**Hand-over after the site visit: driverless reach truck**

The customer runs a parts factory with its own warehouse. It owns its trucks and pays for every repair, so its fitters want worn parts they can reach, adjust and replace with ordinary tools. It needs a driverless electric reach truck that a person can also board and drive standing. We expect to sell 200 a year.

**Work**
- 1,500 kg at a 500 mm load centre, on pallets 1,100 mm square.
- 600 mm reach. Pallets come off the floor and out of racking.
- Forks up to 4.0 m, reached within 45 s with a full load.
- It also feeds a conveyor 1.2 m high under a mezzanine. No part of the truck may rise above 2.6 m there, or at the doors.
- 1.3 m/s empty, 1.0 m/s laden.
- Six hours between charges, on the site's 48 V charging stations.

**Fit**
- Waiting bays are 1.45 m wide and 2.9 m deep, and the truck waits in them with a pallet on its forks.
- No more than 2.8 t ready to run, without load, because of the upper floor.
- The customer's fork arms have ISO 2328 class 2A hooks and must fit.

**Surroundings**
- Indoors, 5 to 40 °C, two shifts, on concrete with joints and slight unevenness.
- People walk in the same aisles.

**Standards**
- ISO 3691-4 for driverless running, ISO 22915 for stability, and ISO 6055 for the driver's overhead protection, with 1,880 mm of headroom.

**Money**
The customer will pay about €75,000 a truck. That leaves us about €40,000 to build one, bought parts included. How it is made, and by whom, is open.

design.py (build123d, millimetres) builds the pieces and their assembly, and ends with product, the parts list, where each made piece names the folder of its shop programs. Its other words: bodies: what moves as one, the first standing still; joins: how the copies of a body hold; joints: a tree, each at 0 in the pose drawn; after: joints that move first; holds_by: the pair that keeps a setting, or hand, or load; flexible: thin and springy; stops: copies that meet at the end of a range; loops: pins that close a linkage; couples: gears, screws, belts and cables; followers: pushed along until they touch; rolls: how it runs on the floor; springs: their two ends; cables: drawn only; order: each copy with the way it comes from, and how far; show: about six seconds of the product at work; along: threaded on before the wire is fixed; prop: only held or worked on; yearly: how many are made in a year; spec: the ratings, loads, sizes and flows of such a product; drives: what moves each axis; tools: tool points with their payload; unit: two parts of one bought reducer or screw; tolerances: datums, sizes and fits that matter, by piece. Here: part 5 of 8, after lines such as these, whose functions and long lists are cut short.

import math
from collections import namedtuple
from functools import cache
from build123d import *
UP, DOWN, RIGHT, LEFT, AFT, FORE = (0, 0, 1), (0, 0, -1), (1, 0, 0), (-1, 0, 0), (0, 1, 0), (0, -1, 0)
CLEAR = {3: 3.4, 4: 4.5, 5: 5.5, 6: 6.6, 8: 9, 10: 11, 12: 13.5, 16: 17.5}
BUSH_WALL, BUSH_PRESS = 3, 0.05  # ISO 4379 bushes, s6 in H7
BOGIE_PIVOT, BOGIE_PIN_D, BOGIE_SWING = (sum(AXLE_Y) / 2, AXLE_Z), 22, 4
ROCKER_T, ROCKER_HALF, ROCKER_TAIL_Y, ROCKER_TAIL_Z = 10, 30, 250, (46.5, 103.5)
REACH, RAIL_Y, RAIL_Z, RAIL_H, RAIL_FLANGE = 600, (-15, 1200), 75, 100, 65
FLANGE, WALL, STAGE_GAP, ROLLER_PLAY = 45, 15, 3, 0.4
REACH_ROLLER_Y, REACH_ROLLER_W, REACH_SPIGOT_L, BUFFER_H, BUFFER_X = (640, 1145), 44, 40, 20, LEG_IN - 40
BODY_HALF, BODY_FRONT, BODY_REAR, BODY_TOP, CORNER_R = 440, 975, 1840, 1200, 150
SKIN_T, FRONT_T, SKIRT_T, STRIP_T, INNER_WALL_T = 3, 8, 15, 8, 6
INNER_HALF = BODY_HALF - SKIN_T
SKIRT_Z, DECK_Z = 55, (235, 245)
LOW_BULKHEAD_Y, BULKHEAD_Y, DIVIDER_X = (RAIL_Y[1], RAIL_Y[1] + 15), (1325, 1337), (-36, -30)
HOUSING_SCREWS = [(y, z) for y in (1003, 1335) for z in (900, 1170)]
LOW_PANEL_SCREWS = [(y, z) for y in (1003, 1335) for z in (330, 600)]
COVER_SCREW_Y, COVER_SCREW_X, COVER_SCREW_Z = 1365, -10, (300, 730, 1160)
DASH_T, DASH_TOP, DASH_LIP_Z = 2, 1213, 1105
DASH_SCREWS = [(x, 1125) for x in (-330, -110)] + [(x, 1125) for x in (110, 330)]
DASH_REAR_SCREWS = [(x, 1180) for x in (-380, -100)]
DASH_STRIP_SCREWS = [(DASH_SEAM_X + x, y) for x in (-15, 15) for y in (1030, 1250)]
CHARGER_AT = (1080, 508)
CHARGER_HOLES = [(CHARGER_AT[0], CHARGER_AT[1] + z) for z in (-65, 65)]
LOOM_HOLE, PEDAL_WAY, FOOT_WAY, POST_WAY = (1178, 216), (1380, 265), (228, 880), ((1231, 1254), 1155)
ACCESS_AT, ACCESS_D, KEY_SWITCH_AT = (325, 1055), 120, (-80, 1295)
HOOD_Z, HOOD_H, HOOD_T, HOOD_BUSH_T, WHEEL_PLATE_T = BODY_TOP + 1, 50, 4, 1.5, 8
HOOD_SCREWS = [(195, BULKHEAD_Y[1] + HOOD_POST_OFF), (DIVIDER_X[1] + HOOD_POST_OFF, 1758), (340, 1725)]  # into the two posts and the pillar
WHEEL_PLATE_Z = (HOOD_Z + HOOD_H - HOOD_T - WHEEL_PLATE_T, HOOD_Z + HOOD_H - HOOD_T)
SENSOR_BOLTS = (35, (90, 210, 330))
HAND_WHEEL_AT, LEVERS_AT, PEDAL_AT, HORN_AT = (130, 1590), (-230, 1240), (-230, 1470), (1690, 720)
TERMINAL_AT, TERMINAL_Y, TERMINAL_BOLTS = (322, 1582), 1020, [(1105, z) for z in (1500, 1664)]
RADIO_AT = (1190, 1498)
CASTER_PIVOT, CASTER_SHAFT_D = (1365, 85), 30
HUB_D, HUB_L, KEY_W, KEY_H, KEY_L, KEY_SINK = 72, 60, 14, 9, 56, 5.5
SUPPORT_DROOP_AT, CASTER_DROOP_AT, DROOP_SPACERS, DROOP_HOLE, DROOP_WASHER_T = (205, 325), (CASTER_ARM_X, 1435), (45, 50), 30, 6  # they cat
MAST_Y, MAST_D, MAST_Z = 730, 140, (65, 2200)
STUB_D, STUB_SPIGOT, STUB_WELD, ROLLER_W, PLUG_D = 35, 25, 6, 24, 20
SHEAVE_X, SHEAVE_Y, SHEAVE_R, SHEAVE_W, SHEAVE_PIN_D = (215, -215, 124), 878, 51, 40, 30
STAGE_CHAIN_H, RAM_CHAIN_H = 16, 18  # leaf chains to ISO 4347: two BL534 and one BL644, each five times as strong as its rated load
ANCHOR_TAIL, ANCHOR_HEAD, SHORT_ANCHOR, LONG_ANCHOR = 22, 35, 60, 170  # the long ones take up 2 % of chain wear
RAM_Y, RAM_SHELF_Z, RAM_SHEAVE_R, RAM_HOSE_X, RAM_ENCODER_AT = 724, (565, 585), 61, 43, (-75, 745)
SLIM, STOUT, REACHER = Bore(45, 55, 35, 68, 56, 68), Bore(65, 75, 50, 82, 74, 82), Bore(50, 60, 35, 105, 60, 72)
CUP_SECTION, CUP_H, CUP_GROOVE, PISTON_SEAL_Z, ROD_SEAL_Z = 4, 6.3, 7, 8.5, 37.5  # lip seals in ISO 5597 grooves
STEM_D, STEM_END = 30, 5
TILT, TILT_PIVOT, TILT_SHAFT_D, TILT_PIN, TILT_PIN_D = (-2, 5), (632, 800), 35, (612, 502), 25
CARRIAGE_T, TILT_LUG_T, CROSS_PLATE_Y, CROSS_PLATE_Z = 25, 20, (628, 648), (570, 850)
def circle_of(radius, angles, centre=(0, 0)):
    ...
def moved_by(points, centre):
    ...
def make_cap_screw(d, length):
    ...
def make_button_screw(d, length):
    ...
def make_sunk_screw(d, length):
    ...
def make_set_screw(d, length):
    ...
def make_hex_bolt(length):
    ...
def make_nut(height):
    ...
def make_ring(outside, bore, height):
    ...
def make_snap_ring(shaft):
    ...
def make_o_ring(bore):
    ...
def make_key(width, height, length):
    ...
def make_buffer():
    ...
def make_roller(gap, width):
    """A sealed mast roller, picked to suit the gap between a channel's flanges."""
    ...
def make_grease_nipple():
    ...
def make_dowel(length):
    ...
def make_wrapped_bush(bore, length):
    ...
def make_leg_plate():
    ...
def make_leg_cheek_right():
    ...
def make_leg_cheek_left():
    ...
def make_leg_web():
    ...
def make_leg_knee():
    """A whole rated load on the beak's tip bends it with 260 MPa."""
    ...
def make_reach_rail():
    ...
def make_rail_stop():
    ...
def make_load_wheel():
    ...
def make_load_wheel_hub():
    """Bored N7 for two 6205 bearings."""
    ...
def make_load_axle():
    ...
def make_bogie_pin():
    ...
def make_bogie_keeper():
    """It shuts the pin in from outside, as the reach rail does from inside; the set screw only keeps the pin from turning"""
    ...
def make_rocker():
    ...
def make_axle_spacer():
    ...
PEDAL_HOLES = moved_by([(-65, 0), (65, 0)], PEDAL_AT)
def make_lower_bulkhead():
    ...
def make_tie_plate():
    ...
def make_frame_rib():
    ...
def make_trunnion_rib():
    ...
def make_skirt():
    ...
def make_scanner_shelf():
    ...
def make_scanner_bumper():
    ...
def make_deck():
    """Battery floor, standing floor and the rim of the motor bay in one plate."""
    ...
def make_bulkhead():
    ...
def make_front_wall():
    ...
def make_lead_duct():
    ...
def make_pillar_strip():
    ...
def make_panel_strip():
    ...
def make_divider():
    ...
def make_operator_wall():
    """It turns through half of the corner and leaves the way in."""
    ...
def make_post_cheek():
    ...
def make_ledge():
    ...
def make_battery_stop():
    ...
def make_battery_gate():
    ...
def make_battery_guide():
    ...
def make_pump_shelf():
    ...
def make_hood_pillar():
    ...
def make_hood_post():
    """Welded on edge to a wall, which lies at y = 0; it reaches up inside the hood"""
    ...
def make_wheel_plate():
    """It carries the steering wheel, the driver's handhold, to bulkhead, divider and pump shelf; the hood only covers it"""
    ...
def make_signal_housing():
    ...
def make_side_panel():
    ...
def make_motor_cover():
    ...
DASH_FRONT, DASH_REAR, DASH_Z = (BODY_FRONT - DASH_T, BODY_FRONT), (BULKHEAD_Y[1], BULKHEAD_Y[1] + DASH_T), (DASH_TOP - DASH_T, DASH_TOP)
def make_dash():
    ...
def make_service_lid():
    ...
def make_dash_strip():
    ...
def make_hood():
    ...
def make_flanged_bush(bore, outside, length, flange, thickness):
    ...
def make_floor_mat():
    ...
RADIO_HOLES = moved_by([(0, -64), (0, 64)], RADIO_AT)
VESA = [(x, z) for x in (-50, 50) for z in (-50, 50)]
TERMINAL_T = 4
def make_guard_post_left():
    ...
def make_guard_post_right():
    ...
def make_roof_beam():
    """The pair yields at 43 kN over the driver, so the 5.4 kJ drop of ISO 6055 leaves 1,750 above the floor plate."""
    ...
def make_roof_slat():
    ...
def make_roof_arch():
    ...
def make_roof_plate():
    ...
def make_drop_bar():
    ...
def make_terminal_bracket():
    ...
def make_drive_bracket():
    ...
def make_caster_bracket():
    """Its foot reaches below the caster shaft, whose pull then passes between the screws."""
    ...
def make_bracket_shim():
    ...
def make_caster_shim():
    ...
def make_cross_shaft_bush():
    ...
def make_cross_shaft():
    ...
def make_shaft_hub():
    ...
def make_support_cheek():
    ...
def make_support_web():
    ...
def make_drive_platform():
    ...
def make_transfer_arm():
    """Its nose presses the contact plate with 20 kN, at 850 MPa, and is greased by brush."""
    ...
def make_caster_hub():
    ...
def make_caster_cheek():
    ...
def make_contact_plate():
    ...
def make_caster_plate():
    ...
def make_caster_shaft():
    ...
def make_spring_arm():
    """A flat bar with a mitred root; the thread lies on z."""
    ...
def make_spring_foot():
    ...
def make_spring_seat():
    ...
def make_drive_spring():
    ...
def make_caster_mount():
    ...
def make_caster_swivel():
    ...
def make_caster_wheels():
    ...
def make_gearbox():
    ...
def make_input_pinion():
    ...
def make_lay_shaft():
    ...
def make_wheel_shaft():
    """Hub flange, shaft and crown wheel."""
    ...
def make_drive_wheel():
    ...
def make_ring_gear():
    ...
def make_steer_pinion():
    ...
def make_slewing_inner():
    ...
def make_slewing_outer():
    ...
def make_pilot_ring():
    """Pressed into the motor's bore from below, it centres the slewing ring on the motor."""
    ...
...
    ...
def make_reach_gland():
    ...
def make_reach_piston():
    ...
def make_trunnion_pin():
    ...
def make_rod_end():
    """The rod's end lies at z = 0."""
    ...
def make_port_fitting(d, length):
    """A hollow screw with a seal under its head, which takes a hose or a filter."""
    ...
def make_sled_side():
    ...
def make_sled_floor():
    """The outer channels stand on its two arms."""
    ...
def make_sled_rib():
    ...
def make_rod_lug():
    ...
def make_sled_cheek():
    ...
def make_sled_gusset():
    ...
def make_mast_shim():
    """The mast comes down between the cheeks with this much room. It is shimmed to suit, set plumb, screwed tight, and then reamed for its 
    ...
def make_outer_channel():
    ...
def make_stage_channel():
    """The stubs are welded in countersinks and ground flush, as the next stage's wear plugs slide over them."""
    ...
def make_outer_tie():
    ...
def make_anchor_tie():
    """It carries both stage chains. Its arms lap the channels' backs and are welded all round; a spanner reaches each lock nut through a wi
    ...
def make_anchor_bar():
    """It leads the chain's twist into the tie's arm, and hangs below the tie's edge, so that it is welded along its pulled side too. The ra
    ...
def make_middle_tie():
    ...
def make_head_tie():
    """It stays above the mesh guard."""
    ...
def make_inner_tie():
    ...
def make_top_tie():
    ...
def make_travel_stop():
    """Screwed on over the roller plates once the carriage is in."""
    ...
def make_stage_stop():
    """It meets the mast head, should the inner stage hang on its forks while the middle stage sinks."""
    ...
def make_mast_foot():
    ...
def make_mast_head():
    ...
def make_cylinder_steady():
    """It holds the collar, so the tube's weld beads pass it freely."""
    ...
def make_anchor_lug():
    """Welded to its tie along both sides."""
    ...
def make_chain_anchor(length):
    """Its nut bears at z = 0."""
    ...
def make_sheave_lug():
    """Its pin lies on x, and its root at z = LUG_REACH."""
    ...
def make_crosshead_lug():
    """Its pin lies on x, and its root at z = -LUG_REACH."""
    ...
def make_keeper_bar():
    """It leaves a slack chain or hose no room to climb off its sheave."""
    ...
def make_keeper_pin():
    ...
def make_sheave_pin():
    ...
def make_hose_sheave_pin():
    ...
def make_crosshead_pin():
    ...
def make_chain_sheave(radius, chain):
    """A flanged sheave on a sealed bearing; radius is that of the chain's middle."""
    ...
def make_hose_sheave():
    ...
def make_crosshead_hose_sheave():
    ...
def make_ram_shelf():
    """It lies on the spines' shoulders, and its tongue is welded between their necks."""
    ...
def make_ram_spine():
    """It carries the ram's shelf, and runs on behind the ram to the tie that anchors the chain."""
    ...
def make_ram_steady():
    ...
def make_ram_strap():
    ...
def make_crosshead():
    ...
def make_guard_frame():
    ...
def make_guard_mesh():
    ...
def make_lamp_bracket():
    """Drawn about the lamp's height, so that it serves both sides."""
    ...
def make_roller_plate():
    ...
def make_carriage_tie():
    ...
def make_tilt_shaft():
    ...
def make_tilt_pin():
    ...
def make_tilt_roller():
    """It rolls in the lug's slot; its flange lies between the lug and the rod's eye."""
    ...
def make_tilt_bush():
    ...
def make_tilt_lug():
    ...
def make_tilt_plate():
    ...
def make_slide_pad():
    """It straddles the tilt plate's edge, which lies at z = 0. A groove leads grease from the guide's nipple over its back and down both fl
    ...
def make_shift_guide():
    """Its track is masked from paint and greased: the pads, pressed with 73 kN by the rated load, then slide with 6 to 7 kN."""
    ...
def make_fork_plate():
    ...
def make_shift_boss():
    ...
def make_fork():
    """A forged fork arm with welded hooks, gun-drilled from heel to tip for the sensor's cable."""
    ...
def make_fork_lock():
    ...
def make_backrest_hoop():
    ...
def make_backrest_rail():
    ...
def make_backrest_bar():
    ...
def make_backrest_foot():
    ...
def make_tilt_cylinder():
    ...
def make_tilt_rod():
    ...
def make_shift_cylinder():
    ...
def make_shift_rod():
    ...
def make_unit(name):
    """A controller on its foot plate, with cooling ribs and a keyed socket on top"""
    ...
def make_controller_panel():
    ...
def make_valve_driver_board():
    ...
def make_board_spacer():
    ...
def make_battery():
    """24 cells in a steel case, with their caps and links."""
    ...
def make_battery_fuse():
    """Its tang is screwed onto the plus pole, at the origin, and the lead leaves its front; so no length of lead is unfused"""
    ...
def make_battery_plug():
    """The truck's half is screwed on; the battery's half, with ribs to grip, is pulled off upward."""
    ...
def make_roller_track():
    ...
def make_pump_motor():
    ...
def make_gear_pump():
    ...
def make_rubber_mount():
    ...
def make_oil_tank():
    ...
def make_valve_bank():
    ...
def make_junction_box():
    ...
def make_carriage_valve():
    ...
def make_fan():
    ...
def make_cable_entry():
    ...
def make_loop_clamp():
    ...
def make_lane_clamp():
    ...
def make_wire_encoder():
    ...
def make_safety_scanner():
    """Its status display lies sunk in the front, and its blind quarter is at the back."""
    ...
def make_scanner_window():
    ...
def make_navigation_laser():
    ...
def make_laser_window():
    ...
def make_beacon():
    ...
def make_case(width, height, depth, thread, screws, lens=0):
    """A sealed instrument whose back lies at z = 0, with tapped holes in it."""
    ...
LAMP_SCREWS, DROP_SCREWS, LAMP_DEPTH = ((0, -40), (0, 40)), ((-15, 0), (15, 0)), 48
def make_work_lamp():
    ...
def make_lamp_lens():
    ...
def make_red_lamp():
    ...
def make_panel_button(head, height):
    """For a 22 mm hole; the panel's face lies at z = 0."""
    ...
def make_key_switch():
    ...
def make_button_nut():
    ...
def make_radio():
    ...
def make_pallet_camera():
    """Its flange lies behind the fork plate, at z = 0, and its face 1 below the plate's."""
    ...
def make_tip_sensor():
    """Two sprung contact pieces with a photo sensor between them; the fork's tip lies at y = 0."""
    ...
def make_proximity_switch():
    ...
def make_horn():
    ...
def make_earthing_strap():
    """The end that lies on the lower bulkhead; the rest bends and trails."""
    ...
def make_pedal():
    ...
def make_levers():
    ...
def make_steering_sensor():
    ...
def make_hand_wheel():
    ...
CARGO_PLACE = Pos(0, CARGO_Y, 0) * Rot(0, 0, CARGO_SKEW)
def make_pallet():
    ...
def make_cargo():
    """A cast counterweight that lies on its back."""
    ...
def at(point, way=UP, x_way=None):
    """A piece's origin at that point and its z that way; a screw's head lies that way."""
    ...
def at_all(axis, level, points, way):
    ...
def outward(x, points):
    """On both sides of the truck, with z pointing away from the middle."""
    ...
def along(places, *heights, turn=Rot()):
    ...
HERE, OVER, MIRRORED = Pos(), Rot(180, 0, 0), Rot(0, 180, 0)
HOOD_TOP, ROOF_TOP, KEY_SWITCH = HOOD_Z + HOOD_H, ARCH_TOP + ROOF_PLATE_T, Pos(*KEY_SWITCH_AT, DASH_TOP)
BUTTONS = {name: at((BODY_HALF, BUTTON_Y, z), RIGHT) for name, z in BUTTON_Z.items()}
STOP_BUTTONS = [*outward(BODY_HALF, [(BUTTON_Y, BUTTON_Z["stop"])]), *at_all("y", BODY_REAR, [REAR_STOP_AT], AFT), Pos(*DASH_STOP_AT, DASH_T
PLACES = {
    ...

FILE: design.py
    "Terminal": [at((TERMINAL_AT[0], TERMINAL_Y, TERMINAL_AT[1]), AFT)],
    "Terminal screw": at_all("y", TERMINAL_Y - TERMINAL_T, moved_by(VESA, TERMINAL_AT), FORE),
    "Terminal bracket screw, thread lock": at_all("x", INNER_HALF + TERMINAL_T, TERMINAL_BOLTS, RIGHT),
    "Radio": [at((INNER_HALF, *RADIO_AT), RIGHT)],
    "Radio screw": at_all("x", INNER_HALF + 4, RADIO_HOLES, RIGHT),
    "Signal housing": [Pos(BODY_HALF - SKIN_T / 2, 0, 0)],
    "Side panel": [Pos(SKIN_T / 2 - BODY_HALF, 0, 0)],
    "Motor cover": [HERE],
    "Cover screw, thread lock": [*outward(BODY_HALF, HOUSING_SCREWS), *at_all("x", -BODY_HALF, LOW_PANEL_SCREWS, LEFT), *at_all("x", BODY_HALF, [(COVER_SCREW_Y, z) for z in COVER_SCREW_Z], RIGHT),
                    *at_all("y", BODY_REAR, [(COVER_SCREW_X, z) for z in COVER_SCREW_Z], AFT)],
    "Stop button": STOP_BUTTONS,
    "Start button": [BUTTONS["start"]],
    "Fault lamp": [BUTTONS["fault"]],
    "Key switch": [KEY_SWITCH],
    "Button nut": along([*STOP_BUTTONS[:3], BUTTONS["start"], BUTTONS["fault"]], -SKIN_T, turn=OVER) + along([KEY_SWITCH, STOP_BUTTONS[3]], -DASH_T, turn=OVER),
    "Charging head": [at((-BODY_HALF, *CHARGER_AT), LEFT)],
    "Charging head screw": at_all("x", -INNER_HALF, CHARGER_HOLES, RIGHT),
    "Dash": [HERE],
    "Service lid": [HERE],
    "Dash strip": [HERE],
    "Dash screw, thread lock": at_all("y", DASH_FRONT[0], DASH_SCREWS, FORE) + at_all("y", DASH_REAR[1], DASH_REAR_SCREWS, AFT) + at_all("z", DASH_TOP, DASH_STRIP_SCREWS, UP),
    "Access plug": [Pos(*ACCESS_AT, DASH_TOP)],
    "Levers": [Pos(*LEVERS_AT, DASH_TOP)],
    "Levers screw": at_all("z", DASH_TOP - DASH_T, moved_by([(-70, 0), (70, 0)], LEVERS_AT), DOWN),
    "Hood": [Pos(0, 0, HOOD_Z)],
    "Hood bush": at_all("z", HOOD_TOP, HOOD_SCREWS, UP),
    "Hood screw": at_all("z", HOOD_TOP + HOOD_BUSH_T, HOOD_SCREWS, UP),
    "Wheel plate": [HERE],
    "Sensor spacer": at_all("z", WHEEL_PLATE_Z[1], circle_of(*SENSOR_BOLTS, HAND_WHEEL_AT), UP),
    "Steering sensor": [Pos(*HAND_WHEEL_AT, HOOD_TOP)],
    "Hand wheel": [Pos(*HAND_WHEEL_AT, HOOD_TOP)],
    "Steering sensor screw": at_all("z", WHEEL_PLATE_Z[0], circle_of(*SENSOR_BOLTS, HAND_WHEEL_AT), DOWN),
    "Floor mat": [HERE],
    "Grommet": at_all("x", DIVIDER_X[0], [PEDAL_WAY], LEFT),
    "Pedal": [Pos(*PEDAL_AT, DECK_Z[1])],
    "Pedal screw": at_all("z", DECK_Z[1] + 5, PEDAL_HOLES, UP),
    "Pallet": [HERE],
    "Cargo": [CARGO_PLACE],
}

if __name__ == "__main__":
    assembly = Compound(children=[
        *[place * make_leg_plate() for place in PLACES["Leg plate"]],  # Leg plate
        *[place * make_leg_cheek_right() for place in PLACES["Leg cheek right"]],  # Leg cheek right
        *[place * make_leg_cheek_left() for place in PLACES["Leg cheek left"]],  # Leg cheek left
        *[place * make_leg_web() for place in PLACES["Leg web"]],  # Leg web
        *[place * make_leg_knee() for place in PLACES["Leg knee"]],  # Leg knee
        *[place * make_reach_rail() for place in PLACES["Reach rail"]],  # Reach rail
        *[place * make_lower_bulkhead() for place in PLACES["Lower bulkhead"]],  # Lower bulkhead
        *[place * make_tie_plate() for place in PLACES["Tie plate"]],  # Tie plate
        *[place * make_frame_rib() for place in PLACES["Frame rib"]],  # Frame rib
        *[place * make_trunnion_rib() for place in PLACES["Trunnion rib"]],  # Trunnion rib
        *[place * make_skirt() for place in PLACES["Skirt"]],  # Skirt
        *[place * make_scanner_shelf() for place in PLACES["Scanner shelf"]],  # Scanner shelf
        *[place * make_scanner_bumper() for place in PLACES["Scanner bumper"]],  # Scanner bumper
        *[place * make_deck() for place in PLACES["Deck"]],  # Deck
        *[place * make_bulkhead() for place in PLACES["Bulkhead"]],  # Bulkhead
        *[place * make_front_wall() for place in PLACES["Front wall"]],  # Front wall
        *[place * make_pillar_strip() for place in PLACES["Pillar strip"]],  # Pillar strip
        *[place * make_panel_strip() for place in PLACES["Panel strip"]],  # Panel strip
        *[place * make_divider() for place in PLACES["Divider"]],  # Divider
        *[place * make_operator_wall() for place in PLACES["Operator wall"]],  # Operator wall
        *[place * make_post_cheek() for place in PLACES["Post cheek"]],  # Post cheek
        *[place * make_ledge() for place in PLACES["Ledge"]],  # Ledge
        *[place * make_battery_stop() for place in PLACES["Battery stop"]],  # Battery stop
        *[place * make_battery_guide() for place in PLACES["Battery guide"]],  # Battery guide
        *[place * make_pump_shelf() for place in PLACES["Pump shelf"]],  # Pump shelf
        *[place * make_hood_pillar() for place in PLACES["Hood pillar"]],  # Hood pillar
        *[place * make_hood_post() for place in PLACES["Hood post"]],  # Hood post
        *[place * make_load_wheel() for place in PLACES["Load wheel"]],  # Load wheel
        *[place * make_load_wheel_hub() for place in PLACES["Load wheel hub"]],  # Load wheel hub
        *[place * make_ring(52, 33.8, 15) for place in PLACES["Wheel bearing outer"]],  # Wheel bearing outer
        *[place * make_ring(33.6, 25, 15) for place in PLACES["Wheel bearing inner"]],  # Wheel bearing inner
        *[place * make_axle_spacer() for place in PLACES["Axle spacer"]],  # Axle spacer
        *[place * make_load_axle() for place in PLACES["Load axle"]],  # Load axle
        *[place * make_set_screw(6, 16) for place in PLACES["Axle set screw"]],  # Axle set screw
        *[place * make_rocker() for place in PLACES["Rocker"]],  # Rocker
        *[place * make_wrapped_bush(BOGIE_PIN_D, ROCKER_T) for place in PLACES["Rocker bush"]],  # Rocker bush
        *[place * make_bogie_pin() for place in PLACES["Bogie pin"]],  # Bogie pin
        *[place * make_set_screw(6, 25) for place in PLACES["Bogie set screw"]],  # Bogie set screw
        *[place * make_bogie_keeper() for place in PLACES["Bogie keeper"]],  # Bogie keeper
        *[place * make_sunk_screw(6, 16) for place in PLACES["Bogie keeper screw"]],  # Bogie keeper screw
        *[place * make_cross_shaft() for place in PLACES["Cross shaft"]],  # Cross shaft
        *[place * make_drive_bracket() for place in PLACES["Drive bracket"]],  # Drive bracket
        *[place * make_caster_bracket() for place in PLACES["Caster bracket"]],  # Caster bracket
        *[place * make_cross_shaft_bush() for place in PLACES["Cross shaft bush"]],  # Cross shaft bush
        *[place * make_bracket_shim() for place in PLACES["Bracket shim"]],  # Bracket shim
        *[place * make_caster_shim() for place in PLACES["Caster shim"]],  # Caster shim
        *[place * make_cap_screw(12, 35) for place in PLACES["Bracket screw"]],  # Bracket screw
        *[place * make_grease_nipple() for place in PLACES["Grease nipple"]],  # Grease nipple
        *[place * make_key(KEY_W, KEY_H, KEY_L) for place in PLACES["Hub key"]],  # Hub key
        *[place * make_shaft_hub() for place in PLACES["Shaft hub"]],  # Shaft hub
        *[place * make_set_screw(8, 10) for place in PLACES["Hub set screw"]],  # Hub set screw
        *[place * make_support_cheek() for place in PLACES["Support cheek"]],  # Support cheek
        *[place * make_support_web() for place in PLACES["Support web"]],  # Support web
        *[place * make_drive_platform() for place in PLACES["Drive platform"]],  # Drive platform
        *[place * make_transfer_arm() for place in PLACES["Transfer arm"]],  # Transfer arm
        *[place * make_caster_hub() for place in PLACES["Caster hub"]],  # Caster hub
        *[place * make_caster_cheek() for place in PLACES["Caster cheek"]],  # Caster cheek
        *[place * make_contact_plate() for place in PLACES["Contact plate"]],  # Contact plate
        *[place * make_caster_plate() for place in PLACES["Caster plate"]],  # Caster plate
        *[place * make_ring(CASTER_SHAFT_D + 2 * BUSH_WALL + BUSH_PRESS, CASTER_SHAFT_D, 30) for place in PLACES["Caster bush"]],  # Caster bush
        *[place * make_caster_shaft() for place in PLACES["Caster shaft"]],  # Caster shaft
        *[place * make_snap_ring(CASTER_SHAFT_D) for place in PLACES["Caster shaft ring"]],  # Caster shaft ring
        *[place * make_caster_mount() for place in PLACES["Caster mount"]],  # Caster mount
        *[place * make_caster_swivel() for place in PLACES["Caster swivel"]],  # Caster swivel
        *[place * make_caster_wheels() for place in PLACES["Caster wheels"]],  # Caster wheels
        *[place * make_cap_screw(10, 35) for place in PLACES["Caster screw"]],  # Caster screw
        *[place * make_spring_arm() for place in PLACES["Spring arm"]],  # Spring arm
        *[place * make_spring_foot() for place in PLACES["Spring foot"]],  # Spring foot
        *[place * make_cap_screw(12, 25) for place in PLACES["Spring foot screw"]],  # Spring foot screw
        *[place * make_spring_seat() for place in PLACES["Spring seat"]],  # Spring seat
        *[place * make_set_screw(16, 25) for place in PLACES["Seat pin"]],  # Seat pin
        *[place * make_drive_spring() for place in PLACES["Drive spring"]],  # Drive spring
        *[place * make_hex_bolt(70) for place in PLACES["Adjusting bolt"]],  # Adjusting bolt
        *[place * make_nut(8) for place in PLACES["Adjusting nut"]],  # Adjusting nut
        *[place * make_buffer() for place in PLACES["Buffer"]],  # Buffer
        *[place * make_ring(18, 12.5, DROOP_SPACERS[0]) for place in PLACES["Droop spacer short"]],  # Droop spacer short
        *[place * make_ring(18, 12.5, DROOP_SPACERS[1]) for place in PLACES["Droop spacer long"]],  # Droop spacer long
        *[place * make_ring(40, 13, DROOP_WASHER_T) for place in PLACES["Droop washer"]],  # Droop washer
        *[place * make_cap_screw(12, 65) for place in PLACES["Droop screw"]],  # Droop screw
        *[place * make_gearbox() for place in PLACES["Gearbox"]],  # Gearbox
        *[place * make_input_pinion() for place in PLACES["Input pinion"]],  # Input pinion
        *[place * make_lay_shaft() for place in PLACES["Lay shaft"]],  # Lay shaft
        *[place * make_wheel_shaft() for place in PLACES["Wheel shaft"]],  # Wheel shaft
        *[place * make_drive_wheel() for place in PLACES["Drive wheel"]],  # Drive wheel
        *[place * make_cap_screw(12, 35) for place in PLACES["Wheel screw"]],  # Wheel screw
        *[place * make_ring_gear() for place in PLACES["Ring gear"]],  # Ring gear
        *[place * make_slewing_inner() for place in PLACES["Slewing inner"]],  # Slewing inner
        *[place * make_slewing_outer() for place in PLACES["Slewing outer"]],  # Slewing outer
        *[place * make_pilot_ring() for place in PLACES["Pilot ring"]],  # Pilot ring
        *[place * make_cap_screw(10, 60) for place in PLACES["Slewing inner screw"]],  # Slewing inner screw
        *[place * make_cap_screw(10, 45) for place in PLACES["Slewing outer screw"]],  # Slewing outer screw
        *[place * make_traction_motor() for place in PLACES["Traction motor"]],  # Traction motor
        *[place * make_traction_rotor() for place in PLACES["Traction rotor"]],  # Traction rotor
        *[place * make_cap_screw(10, 30) for place in PLACES["Motor screw"]],  # Motor screw
        *[place * make_brake() for place in PLACES["Brake"]],  # Brake
        *[place * make_cap_screw(6, 55) for place in PLACES["Brake screw"]],  # Brake screw
        *[place * make_steering_motor() for place in PLACES["Steering motor"]],  # Steering motor
        *[place * make_steering_rotor() for place in PLACES["Steering rotor"]],  # Steering rotor
        *[place * make_steering_shaft() for place in PLACES["Steering shaft"]],  # Steering shaft
        *[place * make_steer_pinion() for place in PLACES["Steer pinion"]],  # Steer pinion
        *[place * make_ring(28, CLEAR[6], 3) for place in PLACES["Pinion washer"]],  # Pinion washer
        *[place * make_cap_screw(6, 16) for place in PLACES["Pinion screw, thread lock"]],  # Pinion screw, thread lock
        *[place * make_cap_screw(8, 25) for place in PLACES["Steering motor screw"]],  # Steering motor screw
        *[place * make_lift_barrel() for place in PLACES["Lift barrel"]],  # Lift barrel
        *[place * make_reach_barrel() for place in PLACES["Reach barrel"]],  # Reach barrel
        *[place * make_ram_barrel() for place in PLACES["Ram barrel"]],  # Ram barrel
        *[place * make_cylinder_base() for place in PLACES["Cylinder base"]],  # Cylinder base
        *[place * make_cylinder_collar() for place in PLACES["Cylinder collar"]],  # Cylinder collar
        *[place * make_cylinder_gland() for place in PLACES["Cylinder gland"]],  # Cylinder gland
        *[place * make_cylinder_piston() for place in PLACES["Cylinder piston"]],  # Cylinder piston
        *[place * make_cup_seal(SLIM.bore - 2 * CUP_SECTION) for place in PLACES["Cylinder piston seal"]],  # Cylinder piston seal
        *[place * make_o_ring(SLIM.bore - 1) for place in PLACES["Cylinder gland seal"]],  # Cylinder gland seal
        *[place * make_cup_seal(SLIM.rod) for place in PLACES["Cylinder rod seal"]],  # Cylinder rod seal
        *[place * make_wiper(SLIM.rod) for place in PLACES["Cylinder wiper"]],  # Cylinder wiper
        *[place * make_piston_guide(SLIM) for place in PLACES["Cylinder piston guide"]],  # Cylinder piston guide
        *[place * make_rod_guide(SLIM) for place in PLACES["Cylinder rod guide"]],  # Cylinder rod guide
        *[place * make_ram_base() for place in PLACES["Ram base"]],  # Ram base
        *[place * make_ram_collar() for place in PLACES["Ram collar"]],  # Ram collar
        *[place * make_ram_gland() for place in PLACES["Ram gland"]],  # Ram gland
        *[place * make_ram_piston() for place in PLACES["Ram piston"]],  # Ram piston
        *[place * make_cup_seal(STOUT.bore - 2 * CUP_SECTION) for place in PLACES["Ram piston seal"]],  # Ram piston seal
        *[place * make_o_ring(STOUT.bore - 1) for place in PLACES["Ram gland seal"]],  # Ram gland seal
        *[place * make_cup_seal(STOUT.rod) for place in PLACES["Ram rod seal"]],  # Ram rod seal
        *[place * make_wiper(STOUT.rod) for place in PLACES["Ram wiper"]],  # Ram wiper
        *[place * make_piston_guide(STOUT) for place in PLACES["Ram piston guide"]],  # Ram piston guide
        *[place * make_rod_guide(STOUT) for place in PLACES["Ram rod guide"]],  # Ram rod guide
        *[place * make_reach_base() for place in PLACES["Reach base"]],  # Reach base
        *[place * make_reach_collar() for place in PLACES["Reach collar"]],  # Reach collar
        *[place * make_reach_gland() for place in PLACES["Reach gland"]],  # Reach gland
        *[place * make_reach_piston() for place in PLACES["Reach piston"]],  # Reach piston
        *[place * make_compact_seal(REACHER.bore - 2 * CUP_SECTION) for place in PLACES["Reach piston seal"]],  # Reach piston seal
        *[place * make_o_ring(REACHER.bore - 1) for place in PLACES["Reach gland seal"]],  # Reach gland seal
        *[place * make_cup_seal(REACHER.rod) for place in PLACES["Reach rod seal"]],  # Reach rod seal
        *[place * make_wiper(REACHER.rod) for place in PLACES["Reach wiper"]],  # Reach wiper
        *[place * make_piston_guide(REACHER) for place in PLACES["Reach piston guide"]],  # Reach piston guide
        *[place * make_rod_guide(REACHER) for place in PLACES["Reach rod guide"]],  # Reach rod guide
        *[place * make_trunnion_pin() for place in PLACES["Trunnion pin"]],  # Trunnion pin
        *[place * make_cap_screw(8, 20) for place in PLACES["Trunnion screw"]],  # Trunnion screw
        *[place * make_rod_end() for place in PLACES["Rod end"]],  # Rod end
        *[place * make_nut(8) for place in PLACES["Rod end nut"]],  # Rod end nut
        *[place * make_cap_screw(16, 65) for place in PLACES["Rod end screw"]],  # Rod end screw
        *[place * make_nut(14.8) for place in PLACES["Rod end screw nut"]],  # Rod end screw nut
        *[place * make_lift_rod() for place in PLACES["Lift rod"]],  # Lift rod
        *[place * make_reach_rod() for place in PLACES["Reach rod"]],  # Reach rod
        *[place * make_ram_rod() for place in PLACES["Ram rod"]],  # Ram rod
        *[place * make_piston_stud() for place in PLACES["Piston screw"]],  # Piston screw
        *[place * make_cap_screw(16, 45) for place in PLACES["Rod screw"]],  # Rod screw
        *[place * make_snap_ring(STEM_D) for place in PLACES["Stem ring"]],  # Stem ring
        *[place * make_port_fitting(16, 12) for place in PLACES["Burst valve"]],  # Burst valve
        *[place * make_port_fitting(16, 12) for place in PLACES["Base fitting"]],  # Base fitting
        *[place * make_port_fitting(10, 8) for place in PLACES["Collar fitting"]],  # Collar fitting
        *[place * make_port_fitting(10, 6) for place in PLACES["Breather"]],  # Breather
        *[place * make_sled_floor() for place in PLACES["Sled floor"]],  # Sled floor
        *[place * make_sled_side() for place in PLACES["Sled side"]],  # Sled side
        *[place * make_sled_rib() for place in PLACES["Sled rib"]],  # Sled rib
        *[place * make_sled_cheek() for place in PLACES["Sled cheek"]],  # Sled cheek
        *[place * make_sled_gusset() for place in PLACES["Sled gusset"]],  # Sled gusset
        *[place * make_rod_lug() for place in PLACES["Rod lug"]],  # Rod lug
        *[place * make_roller_stub() for place in PLACES["Roller stub"]],  # Roller stub
        *[place * make_reach_stub() for place in PLACES["Reach stub"]],  # Reach stub
        *[place * make_roller(RAIL_H - 2 * WALL, REACH_ROLLER_W) for place in PLACES["Reach roller"]],  # Reach roller
        *[place * make_roller(MAST_D - 2 * WALL, ROLLER_W) for place in PLACES["Mast roller"]],  # Mast roller
        *[place * make_snap_ring(STUB_D) for place in PLACES["Roller ring"]],  # Roller ring
        *[place * make_wear_plug() for place in PLACES["Wear plug"]],  # Wear plug
        *[place * make_plug_disc() for place in PLACES["Plug disc"]],  # Plug disc
        *[place * make_set_screw(10, 30) for place in PLACES["Plug screw"]],  # Plug screw
        *[place * make_rail_stop() for place in PLACES["Rail stop"]],  # Rail stop
        *[place * make_cap_screw(6, 20) for place in PLACES["Rail stop screw"]],  # Rail stop screw
        *[place * make_outer_channel() for place in PLACES["Outer channel"]],  # Outer channel
        *[place * make_outer_tie() for place in PLACES["Outer tie"]],  # Outer tie
        *[place * make_anchor_tie() for place in PLACES["Anchor tie"]],  # Anchor tie
        *[place * make_anchor_bar() for place in PLACES["Anchor bar"]],  # Anchor bar
        *[place * make_mast_foot() for place in PLACES["Mast foot"]],  # Mast foot
        *[place * make_cylinder_steady() for place in PLACES["Cylinder steady"]],  # Cylinder steady
        *[place * make_cap_screw(16, 40) for place in PLACES["Mast screw"]],  # Mast screw
        *[place * make_ring(30, 17, 3) for place in PLACES["Mast washer"]],  # Mast washer
        *[place * make_mast_shim() for place in PLACES["Mast shim"]],  # Mast shim
        *[place * make_dowel(35) for place in PLACES["Mast dowel"]],  # Mast dowel
        *[place * make_stage_channel() for place in PLACES["Stage channel"]],  # Stage channel
        *[place * make_stage_guide() for place in PLACES["Stage guide"]],  # Stage guide
        *[place * make_guide_shim() for place in PLACES["Guide shim"]],  # Guide shim
        *[place * make_sunk_screw(8, 35) for place in PLACES["Stage guide screw"]],  # Stage guide screw
        *[place * make_middle_tie() for place in PLACES["Middle tie"]],  # Middle tie
        *[place * make_head_tie() for place in PLACES["Head tie"]],  # Head tie
        *[place * make_mast_head() for place in PLACES["Mast head"]],  # Mast head
        *[place * make_inner_tie() for place in PLACES["Inner tie"]],  # Inner tie
        *[place * make_top_tie() for place in PLACES["Top tie"]],  # Top tie
        *[place * make_travel_stop() for place in PLACES["Travel stop"]],  # Travel stop
        *[place * make_cap_screw(12, 40) for place in PLACES["Travel stop screw"]],  # Travel stop screw
        *[place * make_stage_stop() for place in PLACES["Stage stop"]],  # Stage stop
        *[place * make_anchor_lug() for place in PLACES["Anchor lug"]],  # Anchor lug
        *[place * make_chain_anchor(SHORT_ANCHOR) for place in PLACES["Chain anchor"]],  # Chain anchor
        *[place * make_chain_anchor(LONG_ANCHOR) for place in PLACES["Long chain anchor"]],  # Long chain anchor
        *[place * make_nut(8) for place in PLACES["Anchor lock nut"]],  # Anchor lock nut
        *[place * make_nut(14.8) for place in PLACES["Anchor nut"]],  # Anchor nut
        *[place * make_sheave_lug() for place in PLACES["Sheave lug"]],  # Sheave lug
        *[place * make_keeper_bar() for place in PLACES["Keeper bar"]],  # Keeper bar
        *[place * make_chain_sheave(SHEAVE_R, STAGE_CHAIN_H) for place in PLACES["Chain sheave"]],  # Chain sheave
        *[place * make_hose_sheave() for place in PLACES["Hose sheave"]],  # Hose sheave
        *[place * make_sheave_pin() for place in PLACES["Sheave pin"]],  # Sheave pin
        *[place * make_hose_sheave_pin() for place in PLACES["Hose sheave pin"]],  # Hose sheave pin
        *[place * make_snap_ring(SHEAVE_PIN_D) for place in PLACES["Sheave ring"]],  # Sheave ring
        *[place * make_ram_shelf() for place in PLACES["Ram shelf"]],  # Ram shelf
        *[place * make_ram_spine() for place in PLACES["Ram spine"]],  # Ram spine
        *[place * make_ram_steady() for place in PLACES["Ram steady"]],  # Ram steady
        *[place * make_ram_strap() for place in PLACES["Ram strap"]],  # Ram strap
        *[place * make_cap_screw(8, 16) for place in PLACES["Ram strap screw"]],  # Ram strap screw
        *[place * make_crosshead() for place in PLACES["Crosshead"]],  # Crosshead
        *[place * make_crosshead_lug() for place in PLACES["Crosshead lug"]],  # Crosshead lug
        *[place * make_chain_sheave(RAM_SHEAVE_R, RAM_CHAIN_H) for place in PLACES["Crosshead sheave"]],  # Crosshead sheave

        *[place * make_crosshead_hose_sheave() for place in PLACES["Crosshead hose sheave"]],  # Crosshead hose sheave
        *[place * make_crosshead_pin() for place in PLACES["Crosshead pin"]],  # Crosshead pin
        *[place * make_keeper_pin() for place in PLACES["Keeper pin"]],  # Keeper pin
        *[place * make_guard_frame() for place in PLACES["Guard frame"]],  # Guard frame
        *[place * make_guard_mesh() for place in PLACES["Guard mesh"]],  # Guard mesh
        *[place * make_button_screw(8, 12) for place in PLACES["Guard screw, thread lock"]],  # Guard screw, thread lock
        *[place * make_loop_clamp() for place in PLACES["Loop clamp"]],  # Loop clamp
        *[place * make_cap_screw(6, 16) for place in PLACES["Loop clamp screw"]],  # Loop clamp screw
        *[place * make_lane_clamp() for place in PLACES["Lane clamp"]],  # Lane clamp
        *[place * make_cap_screw(6, 35) for place in PLACES["Lane clamp screw"]],  # Lane clamp screw
        *[place * make_lamp_bracket() for place in PLACES["Lamp bracket"]],  # Lamp bracket
        *[place * make_button_screw(8, 12) for place in PLACES["Lamp bracket screw, thread lock"]],  # Lamp bracket screw, thread lock
        *[place * make_work_lamp() for place in PLACES["Work lamp"]],  # Work lamp
        *[place * make_lamp_lens() for place in PLACES["Lamp lens"]],  # Lamp lens
        *[place * make_cap_screw(6, 12) for place in PLACES["Lamp screw, thread lock"]],  # Lamp screw, thread lock
        *[place * make_red_lamp() for place in PLACES["Red lamp"]],  # Red lamp
        *[place * make_wire_encoder() for place in PLACES["Wire encoder"]],  # Wire encoder
        *[place * make_cap_screw(5, 12) for place in PLACES["Encoder screw"]],  # Encoder screw
        *[place * make_roller_plate() for place in PLACES["Roller plate"]],  # Roller plate
        *[place * make_carriage_tie() for place in PLACES["Carriage tie"]],  # Carriage tie
        *[place * make_tilt_cylinder() for place in PLACES["Tilt cylinder"]],  # Tilt cylinder
        *[place * make_tilt_rod() for place in PLACES["Tilt rod"]],  # Tilt rod
        *[place * make_cap_screw(12, 80) for place in PLACES["Tilt cylinder screw"]],  # Tilt cylinder screw
        *[place * make_tilt_shaft() for place in PLACES["Tilt shaft"]],  # Tilt shaft
        *[place * make_snap_ring(TILT_SHAFT_D) for place in PLACES["Tilt shaft ring"]],  # Tilt shaft ring
        *[place * make_tilt_pin() for place in PLACES["Tilt pin"]],  # Tilt pin
        *[place * make_set_screw(8, 10) for place in PLACES["Tilt pin screw"]],  # Tilt pin screw
        *[place * make_tilt_roller() for place in PLACES["Tilt roller"]],  # Tilt roller
        *[place * make_wrapped_bush(TILT_PIN_D, TILT_LUG_T) for place in PLACES["Tilt roller bush"]],  # Tilt roller bush
        *[place * make_carriage_valve() for place in PLACES["Carriage valve"]],  # Carriage valve
        *[place * make_junction_box() for place in PLACES["Junction box"]],  # Junction box
        *[place * make_cap_screw(6, 35) for place in PLACES["Carriage unit screw"]],  # Carriage unit screw
        *[place * make_tilt_plate() for place in PLACES["Tilt plate"]],  # Tilt plate
        *[place * make_tilt_lug() for place in PLACES["Tilt lug"]],  # Tilt lug
        *[place * make_tilt_bush() for place in PLACES["Tilt bush"]],  # Tilt bush
        *[place * make_slide_pad() for place in PLACES["Slide pad"]],  # Slide pad
        *[place * make_shift_cylinder() for place in PLACES["Shift cylinder"]],  # Shift cylinder
        *[place * make_shift_rod() for place in PLACES["Shift rod"]],  # Shift rod
        *[place * make_cap_screw(10, 30) for place in PLACES["Shift cylinder screw"]],  # Shift cylinder screw
        *[place * make_cap_screw(16, 50) for place in PLACES["Shift eye screw"]],  # Shift eye screw
        *[place * make_fork_plate() for place in PLACES["Fork plate"]],  # Fork plate
        *[place * make_shift_guide() for place in PLACES["Shift guide"]],  # Shift guide
        *[place * make_shift_boss() for place in PLACES["Shift boss"]],  # Shift boss
        *[place * make_fork() for place in PLACES["Fork"]],  # Fork
        *[place * make_fork_lock() for place in PLACES["Fork lock"]],  # Fork lock
        *[place * make_tip_sensor() for place in PLACES["Tip sensor"]],  # Tip sensor
        *[place * make_cap_screw(6, 25) for place in PLACES["Tip sensor screw"]],  # Tip sensor screw
        *[place * make_pallet_camera() for place in PLACES["Pallet camera"]],  # Pallet camera
        *[place * make_cap_screw(6, 16) for place in PLACES["Pallet camera screw"]],  # Pallet camera screw
        *[place * make_backrest_hoop() for place in PLACES["Backrest hoop"]],  # Backrest hoop
        *[place * make_backrest_rail() for place in PLACES["Backrest rail"]],  # Backrest rail
        *[place * make_backrest_bar() for place in PLACES["Backrest bar"]],  # Backrest bar
        *[place * make_backrest_foot() for place in PLACES["Backrest foot"]],  # Backrest foot
        *[place * make_cap_screw(12, 25) for place in PLACES["Backrest screw, thread lock"]],  # Backrest screw, thread lock
        *[place * make_rubber_mount() for place in PLACES["Rubber mount"]],  # Rubber mount
        *[place * make_pump_motor() for place in PLACES["Pump motor"]],  # Pump motor
        *[place * make_gear_pump() for place in PLACES["Gear pump"]],  # Gear pump
        *[place * make_cap_screw(8, 25) for place in PLACES["Pump screw"]],  # Pump screw
        *[place * make_cap_screw(8, 20) for place in PLACES["Pump motor screw"]],  # Pump motor screw
        *[place * make_oil_tank() for place in PLACES["Oil tank"]],  # Oil tank
        *[place * make_cap_screw(8, 16) for place in PLACES["Tank screw"]],  # Tank screw
        *[place * make_valve_bank() for place in PLACES["Valve bank"]],  # Valve bank
        *[place * make_cap_screw(8, 20) for place in PLACES["Valve screw"]],  # Valve screw
        *[place * make_horn() for place in PLACES["Horn"]],  # Horn
        *[place * make_controller_panel() for place in PLACES["Controller panel"]],  # Controller panel
        *[place * make_cap_screw(6, 20) for place in PLACES["Controller panel screw"]],  # Controller panel screw
        *[place * make_unit("inverter") for place in PLACES["Inverter"]],  # Inverter
        *[place * make_unit("steering drive") for place in PLACES["Steering drive"]],  # Steering drive
        *[place * make_unit("safety controller") for place in PLACES["Safety controller"]],  # Safety controller
        *[place * make_unit("computer") for place in PLACES["Navigation computer"]],  # Navigation computer
        *[place * make_unit("vehicle controller") for place in PLACES["Vehicle controller"]],  # Vehicle controller
        *[place * make_unit("switch") for place in PLACES["Network switch"]],  # Network switch
        *[place * make_unit("bus terminal") for place in PLACES["Bus terminal"]],  # Bus terminal
        *[place * make_unit("converter") for place in PLACES["Converter"]],  # Converter
        *[place * make_unit("breakers") for place in PLACES["Circuit breakers"]],  # Circuit breakers
        *[place * make_unit("relay") for place in PLACES["Valve relay"]],  # Valve relay
        *[place * make_unit("contactor") for place in PLACES["Contactor"]],  # Contactor
        *[place * make_unit("fuse") for place in PLACES["Main fuse"]],  # Main fuse
        *[place * make_battery_plug() for place in PLACES["Battery plug"]],  # Battery plug
        *[place * make_cap_screw(6, 40) for place in PLACES["Battery plug screw"]],  # Battery plug screw
        *[place * make_lead_duct() for place in PLACES["Lead duct"]],  # Lead duct
        *[place * make_button_screw(5, 10) for place in PLACES["Lead duct screw, thread lock"]],  # Lead duct screw, thread lock
        *[place * make_cap_screw(5, 12) for place in PLACES["Unit screw"]],  # Unit screw
        *[place * make_fan() for place in PLACES["Fan"]],  # Fan
        *[place * make_cap_screw(4, 30) for place in PLACES["Fan screw"]],  # Fan screw
        *[place * make_cable_entry() for place in PLACES["Cable entry"]],  # Cable entry
        *[place * make_cap_screw(5, 20) for place in PLACES["Cable entry screw"]],  # Cable entry screw
        *[place * make_board_spacer() for place in PLACES["Board spacer"]],  # Board spacer
        *[place * make_valve_driver_board() for place in PLACES["Valve driver board"]],  # Valve driver board
        *[place * make_cap_screw(3, 6) for place in PLACES["Board screw"]],  # Board screw
        *[place * make_roller_track() for place in PLACES["Roller track"]],  # Roller track
        *[place * make_button_screw(6, 12) for place in PLACES["Roller track screw, thread lock"]],  # Roller track screw, thread lock
        *[place * make_battery() for place in PLACES["Battery"]],  # Battery
        *[place * make_battery_fuse() for place in PLACES["Battery fuse"]],  # Battery fuse
        *[place * make_cap_screw(10, 20) for place in PLACES["Pole screw"]],  # Pole screw
        *[place * make_battery_gate() for place in PLACES["Battery gate"]],  # Battery gate
        *[place * make_cap_screw(10, 50) for place in PLACES["Gate screw"]],  # Gate screw
        *[place * make_proximity_switch() for place in PLACES["Proximity switch"]],  # Proximity switch
        *[place * make_safety_scanner() for place in PLACES["Safety scanner"]],  # Safety scanner
        *[place * make_scanner_window() for place in PLACES["Scanner window"]],  # Scanner window
        *[place * make_cap_screw(5, 12) for place in PLACES["Scanner screw"]],  # Scanner screw
        *[place * make_earthing_strap() for place in PLACES["Earthing strap"]],  # Earthing strap
        *[place * make_cap_screw(6, 16) for place in PLACES["Strap screw"]],  # Strap screw
        *[place * make_guard_post_right() for place in PLACES["Guard post right"]],  # Guard post right
        *[place * make_guard_post_left() for place in PLACES["Guard post left"]],  # Guard post left
        *[place * make_cap_screw(12, 30) for place in PLACES["Post screw"]],  # Post screw
        *[place * make_roof_beam() for place in PLACES["Roof beam"]],  # Roof beam
        *[place * make_roof_slat() for place in PLACES["Roof slat"]],  # Roof slat
        *[place * make_roof_arch() for place in PLACES["Roof arch"]],  # Roof arch
        *[place * make_roof_plate() for place in PLACES["Roof plate"]],  # Roof plate
        *[place * make_drop_bar() for place in PLACES["Drop bar"]],  # Drop bar
        *[place * make_cap_screw(16, 35) for place in PLACES["Roof screw"]],  # Roof screw
        *[place * make_navigation_laser() for place in PLACES["Navigation laser"]],  # Navigation laser
        *[place * make_laser_window() for place in PLACES["Laser window"]],  # Laser window
        *[place * make_beacon() for place in PLACES["Beacon"]],  # Beacon
        *[place * make_cap_screw(6, 12) for place in PLACES["Roof unit screw"]],  # Roof unit screw
        *[place * make_case(110, 40, 36, 6, DROP_SCREWS, 22) for place in PLACES["Rear camera"]],  # Rear camera
        *[place * make_case(80, 70, 50, 6, DROP_SCREWS, 26) for place in PLACES["Blue spot"]],  # Blue spot
        *[place * make_cap_screw(6, 25) for place in PLACES["Drop bar screw"]],  # Drop bar screw
        *[place * make_terminal_bracket() for place in PLACES["Terminal bracket"]],  # Terminal bracket
        *[place * make_case(176, 236, 45, 5, tuple(VESA)) for place in PLACES["Terminal"]],  # Terminal
        *[place * make_button_screw(5, 12) for place in PLACES["Terminal screw"]],  # Terminal screw
        *[place * make_button_screw(8, 16) for place in PLACES["Terminal bracket screw, thread lock"]],  # Terminal bracket screw, thread lock
        *[place * make_radio() for place in PLACES["Radio"]],  # Radio
        *[place * make_cap_screw(5, 12) for place in PLACES["Radio screw"]],  # Radio screw
        *[place * make_signal_housing() for place in PLACES["Signal housing"]],  # Signal housing
        *[place * make_side_panel() for place in PLACES["Side panel"]],  # Side panel
        *[place * make_motor_cover() for place in PLACES["Motor cover"]],  # Motor cover
        *[place * make_button_screw(6, 10) for place in PLACES["Cover screw, thread lock"]],  # Cover screw, thread lock
        *[place * make_panel_button(40, 32) for place in PLACES["Stop button"]],  # Stop button
        *[place * make_panel_button(34, 30) for place in PLACES["Start button"]],  # Start button
        *[place * make_panel_button(22, 17) for place in PLACES["Fault lamp"]],  # Fault lamp
        *[place * make_key_switch() for place in PLACES["Key switch"]],  # Key switch
        *[place * make_button_nut() for place in PLACES["Button nut"]],  # Button nut
        *[place * make_case(100, 185, 155, 6, ((0, -65), (0, 65))) for place in PLACES["Charging head"]],  # Charging head
        *[place * make_button_screw(6, 12) for place in PLACES["Charging head screw"]],  # Charging head screw
        *[place * make_dash() for place in PLACES["Dash"]],  # Dash
        *[place * make_service_lid() for place in PLACES["Service lid"]],  # Service lid
        *[place * make_dash_strip() for place in PLACES["Dash strip"]],  # Dash strip
        *[place * make_button_screw(6, 10) for place in PLACES["Dash screw, thread lock"]],  # Dash screw, thread lock
        *[place * make_flanged_bush(0, ACCESS_D + 0.6, 5, ACCESS_D + 14, 2) for place in PLACES["Access plug"]],  # Access plug
        *[place * make_levers() for place in PLACES["Levers"]],  # Levers
        *[place * make_button_screw(5, 10) for place in PLACES["Levers screw"]],  # Levers screw
        *[place * make_hood() for place in PLACES["Hood"]],  # Hood
        *[place * make_flanged_bush(CLEAR[8], 12, HOOD_T, 22, HOOD_BUSH_T) for place in PLACES["Hood bush"]],  # Hood bush
        *[place * make_button_screw(8, 30) for place in PLACES["Hood screw"]],  # Hood screw
        *[place * make_wheel_plate() for place in PLACES["Wheel plate"]],  # Wheel plate
        *[place * make_ring(12, CLEAR[5], HOOD_T) for place in PLACES["Sensor spacer"]],  # Sensor spacer
        *[place * make_steering_sensor() for place in PLACES["Steering sensor"]],  # Steering sensor
        *[place * make_hand_wheel() for place in PLACES["Hand wheel"]],  # Hand wheel
        *[place * make_cap_screw(5, 20) for place in PLACES["Steering sensor screw"]],  # Steering sensor screw
        *[place * make_floor_mat() for place in PLACES["Floor mat"]],  # Floor mat
        *[place * make_flanged_bush(7, 14.6, 6, 20, 2) for place in PLACES["Grommet"]],  # Grommet
        *[place * make_pedal() for place in PLACES["Pedal"]],  # Pedal
        *[place * make_button_screw(6, 12) for place in PLACES["Pedal screw"]],  # Pedal screw
        *[place * make_pallet() for place in PLACES["Pallet"]],  # Pallet
        *[place * make_cargo() for place in PLACES["Cargo"]],  # Cargo
    ])


# ---------------------------------------------------------------- order of assembly

OWN, BACK, OUT, IN = "along its own z", "against its own z", "away from the middle", "toward the middle"


def each(name, *numbers):
    return [f"{name}-{k}" for k in numbers or range(1, len(PLACES[name]) + 1)]


def put(name, way, *numbers, travel=300):
    """Steps for copies of a piece; those that come the same way share a step."""
    steps = {}
    for k in numbers or range(1, len(PLACES[name]) + 1):
        place, side = PLACES[name][k - 1], 1 if PLACES[name][k - 1].position.X > 0 else -1
        own = Plane(place).z_dir
        vector = {OWN: own, BACK: -own, OUT: (side, 0, 0), IN: (-side, 0, 0)}.get(way, way)
        steps.setdefault(tuple(round(v, 4) + 0 for v in vector), []).append(f"{name}-{k}")
    return [{"put": names, "from": list(vector), "travel": travel} for vector, names in steps.items()]


def screw(name, *numbers, travel=60):
    return put(name, OWN, *numbers, travel=travel)


def unit(names, way, travel=300):
    """The parts of one bought unit."""
    return [{"put": names, "from": list(way), "travel": travel}]


def group(name, way, *steps, travel=600):
    steps = [step for some in steps for step in some]
    steps[0] = {"put": steps[0]["put"]} if "put" in steps[0] else steps[0]
    return [{"group": name, "steps": steps}, {"put": ["@" + name], "from": list(way), "travel": travel}]


def stub_ends(*ends):
    return [*put("Roller ring", OWN, *ends), *put("Plug screw", BACK, *ends), *put("Plug disc", OWN, *ends), *put("Wear plug", OWN, *ends)]


def rollers(*stubs):
    """Welds these stubs in and fits them out."""
    return [*put("Roller stub", OWN, *stubs), *put("Mast roller", OWN, *stubs), *stub_ends(*stubs)]


def cylinder(kind, name, k, way, piston_screw, port):
    """Welds a barrel, then builds its rod and gland into it; the gland's seals pass the rod's end on a fitting cone."""
    back = tuple(-v for v in way)
    return [*put(f"{name} barrel", way, k), *put(f"{kind} base", back, k), *put(f"{kind} collar", way, k),
            *group(f"{name} rod {k}", way, put(f"{name} rod", way, k), put("Piston screw", back, piston_screw), put(f"{kind} piston", back, k),
                   put(f"{kind} piston guide", back, k), put(f"{kind} piston seal", back, k), travel=1700),
            *group(f"{name} gland {k}", way, put(f"{kind} gland", way, k), put(f"{kind} gland seal", back, k), put(f"{kind} rod guide", back, k), put(f"{kind} rod seal", way, k), put(f"{kind} wiper", way, k)), *port]


def anchor(k):
    bolt = put("Chain anchor", UP, k) if k < 3 else put("Long chain anchor", UP, k - 2)
    return [*group(f"anchor {k}", UP, bolt, put("Anchor lock nut", DOWN, k), travel=80 if k < 3 else 180), {"put": each("Anchor nut", k), "path": [[0, 0, -30], [0, -300 if k < 3 else 300, 0]]}]


def load_wheel(k):
    bearings = [unit([f"Wheel bearing outer-{n}", f"Wheel bearing inner-{n}"], Plane(PLACES["Wheel bearing outer"][n - 1]).z_dir) for n in (2 * k - 1, 2 * k)]
    return group(f"load wheel {k}", LEFT, unit(each("Load wheel hub", k) + each("Load wheel", k), UP), *bearings)


def bogie(k):
    """Stacked on its right rocker, and pushed into the leg from the front."""
    (right, left), four = (2 * k - 1, 2 * k), range(4 * k - 3, 4 * k + 1)
    near, far = [n for n in four if (n + k) % 2 == 0], [n for n in four if (n + k) % 2]
    return [*group(f"bogie {k}", FORE, put("Rocker", UP, right), put("Rocker bush", RIGHT, right), put("Load axle", LEFT, right, left), put("Axle spacer", LEFT, *near), load_wheel(right), load_wheel(left),
                   put("Axle spacer", LEFT, *far), group(f"rocker {left}", LEFT, put("Rocker", UP, left), put("Rocker bush", LEFT, left)), screw("Axle set screw", *four)),
            *put("Bogie pin", OWN, k), *screw("Bogie set screw", k), *put("Bogie keeper", OWN, k), *screw("Bogie keeper screw", 2 * k - 1, 2 * k)]


def sheave(k, name, pin, number, way):
    return [*put(name, DOWN, number), *put(pin, way, number, travel=100), *put("Sheave ring", DOWN, 2 * k - 1, 2 * k)]


FRAME = [
    {"put": ["Lower bulkhead-1"]},
    *group("right leg", RIGHT, put("Leg plate", UP, 1), put("Reach rail", IN, 1), put("Leg web", RIGHT, 1, 2), put("Leg cheek right", RIGHT), put("Leg knee", UP, 1)),
    *group("left leg", LEFT, put("Leg plate", UP, 2), put("Reach rail", IN, 2), put("Leg web", LEFT, 3, 4), put("Leg cheek left", LEFT), put("Leg knee", UP, 2)),
    *put("Tie plate", DOWN), *put("Frame rib", UP), *put("Trunnion rib", UP), *put("Skirt", AFT), *put("Scanner shelf", AFT), *put("Scanner bumper", AFT), *put("Deck", UP), *put("Battery stop", UP), *put("Bulkhead", UP), *put("Ledge", FORE, 2), *put("Battery guide", FORE, 2), *put("Pillar strip", OUT),
    *put("Divider", AFT, travel=600), *put("Operator wall", LEFT), *put("Pump shelf", UP, travel=600), *put("Hood pillar", UP), *put("Hood post", UP),
    *group("front wall", FORE, put("Front wall", UP), put("Ledge", AFT, 1), put("Battery guide", AFT, 1), put("Panel strip", AFT)), *put("Post cheek", UP, travel=400)]

DRIVE_UNIT = [
    *put("Drive platform", UP), *put("Support cheek", DOWN), *put("Support web", DOWN), *put("Shaft hub", LEFT, 1), *put("Shaft hub", RIGHT, 2), *put("Spring arm", UP, 1), *put("Pilot ring", DOWN),
    *group("steering head", DOWN, unit(each("Gearbox") + each("Input pinion") + each("Lay shaft") + each("Wheel shaft"), UP), put("Drive wheel", LEFT), screw("Wheel screw"), put("Ring gear", UP),
           unit(each("Slewing inner") + each("Slewing outer"), UP), screw("Slewing inner screw")),
    *screw("Slewing outer screw"), *unit(each("Traction motor") + each("Traction rotor"), UP), *screw("Motor screw", travel=400), *put("Brake", UP), *screw("Brake screw"),
    *group("steering motor", UP, unit(each("Steering motor") + each("Steering rotor") + each("Steering shaft"), UP), put("Steer pinion", DOWN), put("Pinion washer", DOWN), screw("Pinion screw, thread lock")),
    *screw("Steering motor screw", travel=400), *screw("Seat pin"), *put("Spring seat", OWN, 1), *put("Drive spring", OWN), *put("Spring seat", BACK, 2)]


def bracket(name, number, bush, way):
    return group(f"{name} {number}", way, put(name, UP, number), put("Cross shaft bush", RIGHT, bush), screw("Grease nipple", bush))


REAR_LINKAGE = group(
    "rear linkage", DOWN, put("Cross shaft", UP), bracket("Drive bracket", 1, 1, RIGHT), bracket("Caster bracket", 1, 3, LEFT), put("Hub key", OWN),
    group("drive unit", RIGHT, DRIVE_UNIT), *[group(f"transfer arm {k}", LEFT, put("Transfer arm", UP, k), put("Shaft hub", LEFT, k + 2)) for k in (1, 2)],
    screw("Hub set screw"), bracket("Drive bracket", 2, 2, RIGHT), bracket("Caster bracket", 2, 4, LEFT),
    group("caster arm", AFT, put("Caster plate", UP), put("Caster cheek", DOWN), put("Contact plate", FORE), put("Caster hub", LEFT), put("Caster bush", OWN), screw("Grease nipple", 5),
          unit(each("Caster mount") + each("Caster swivel") + each("Caster wheels"), DOWN), screw("Caster screw")),
    put("Caster shaft", LEFT), put("Caster shaft ring", OWN), travel=900)


def droop_stop(k, spacer, way):
    return group(f"droop stop {k}", way, put("Droop screw", OWN, k), put("Droop washer", BACK, k), put(spacer, BACK), travel=100)


DROOPS = [droop_stop(1, "Droop spacer short", AFT)[0], {"put": ["@droop stop 1"], "path": [[0, 53, 0], [0, 0, -400]]}, *droop_stop(2, "Droop spacer long", DOWN)]
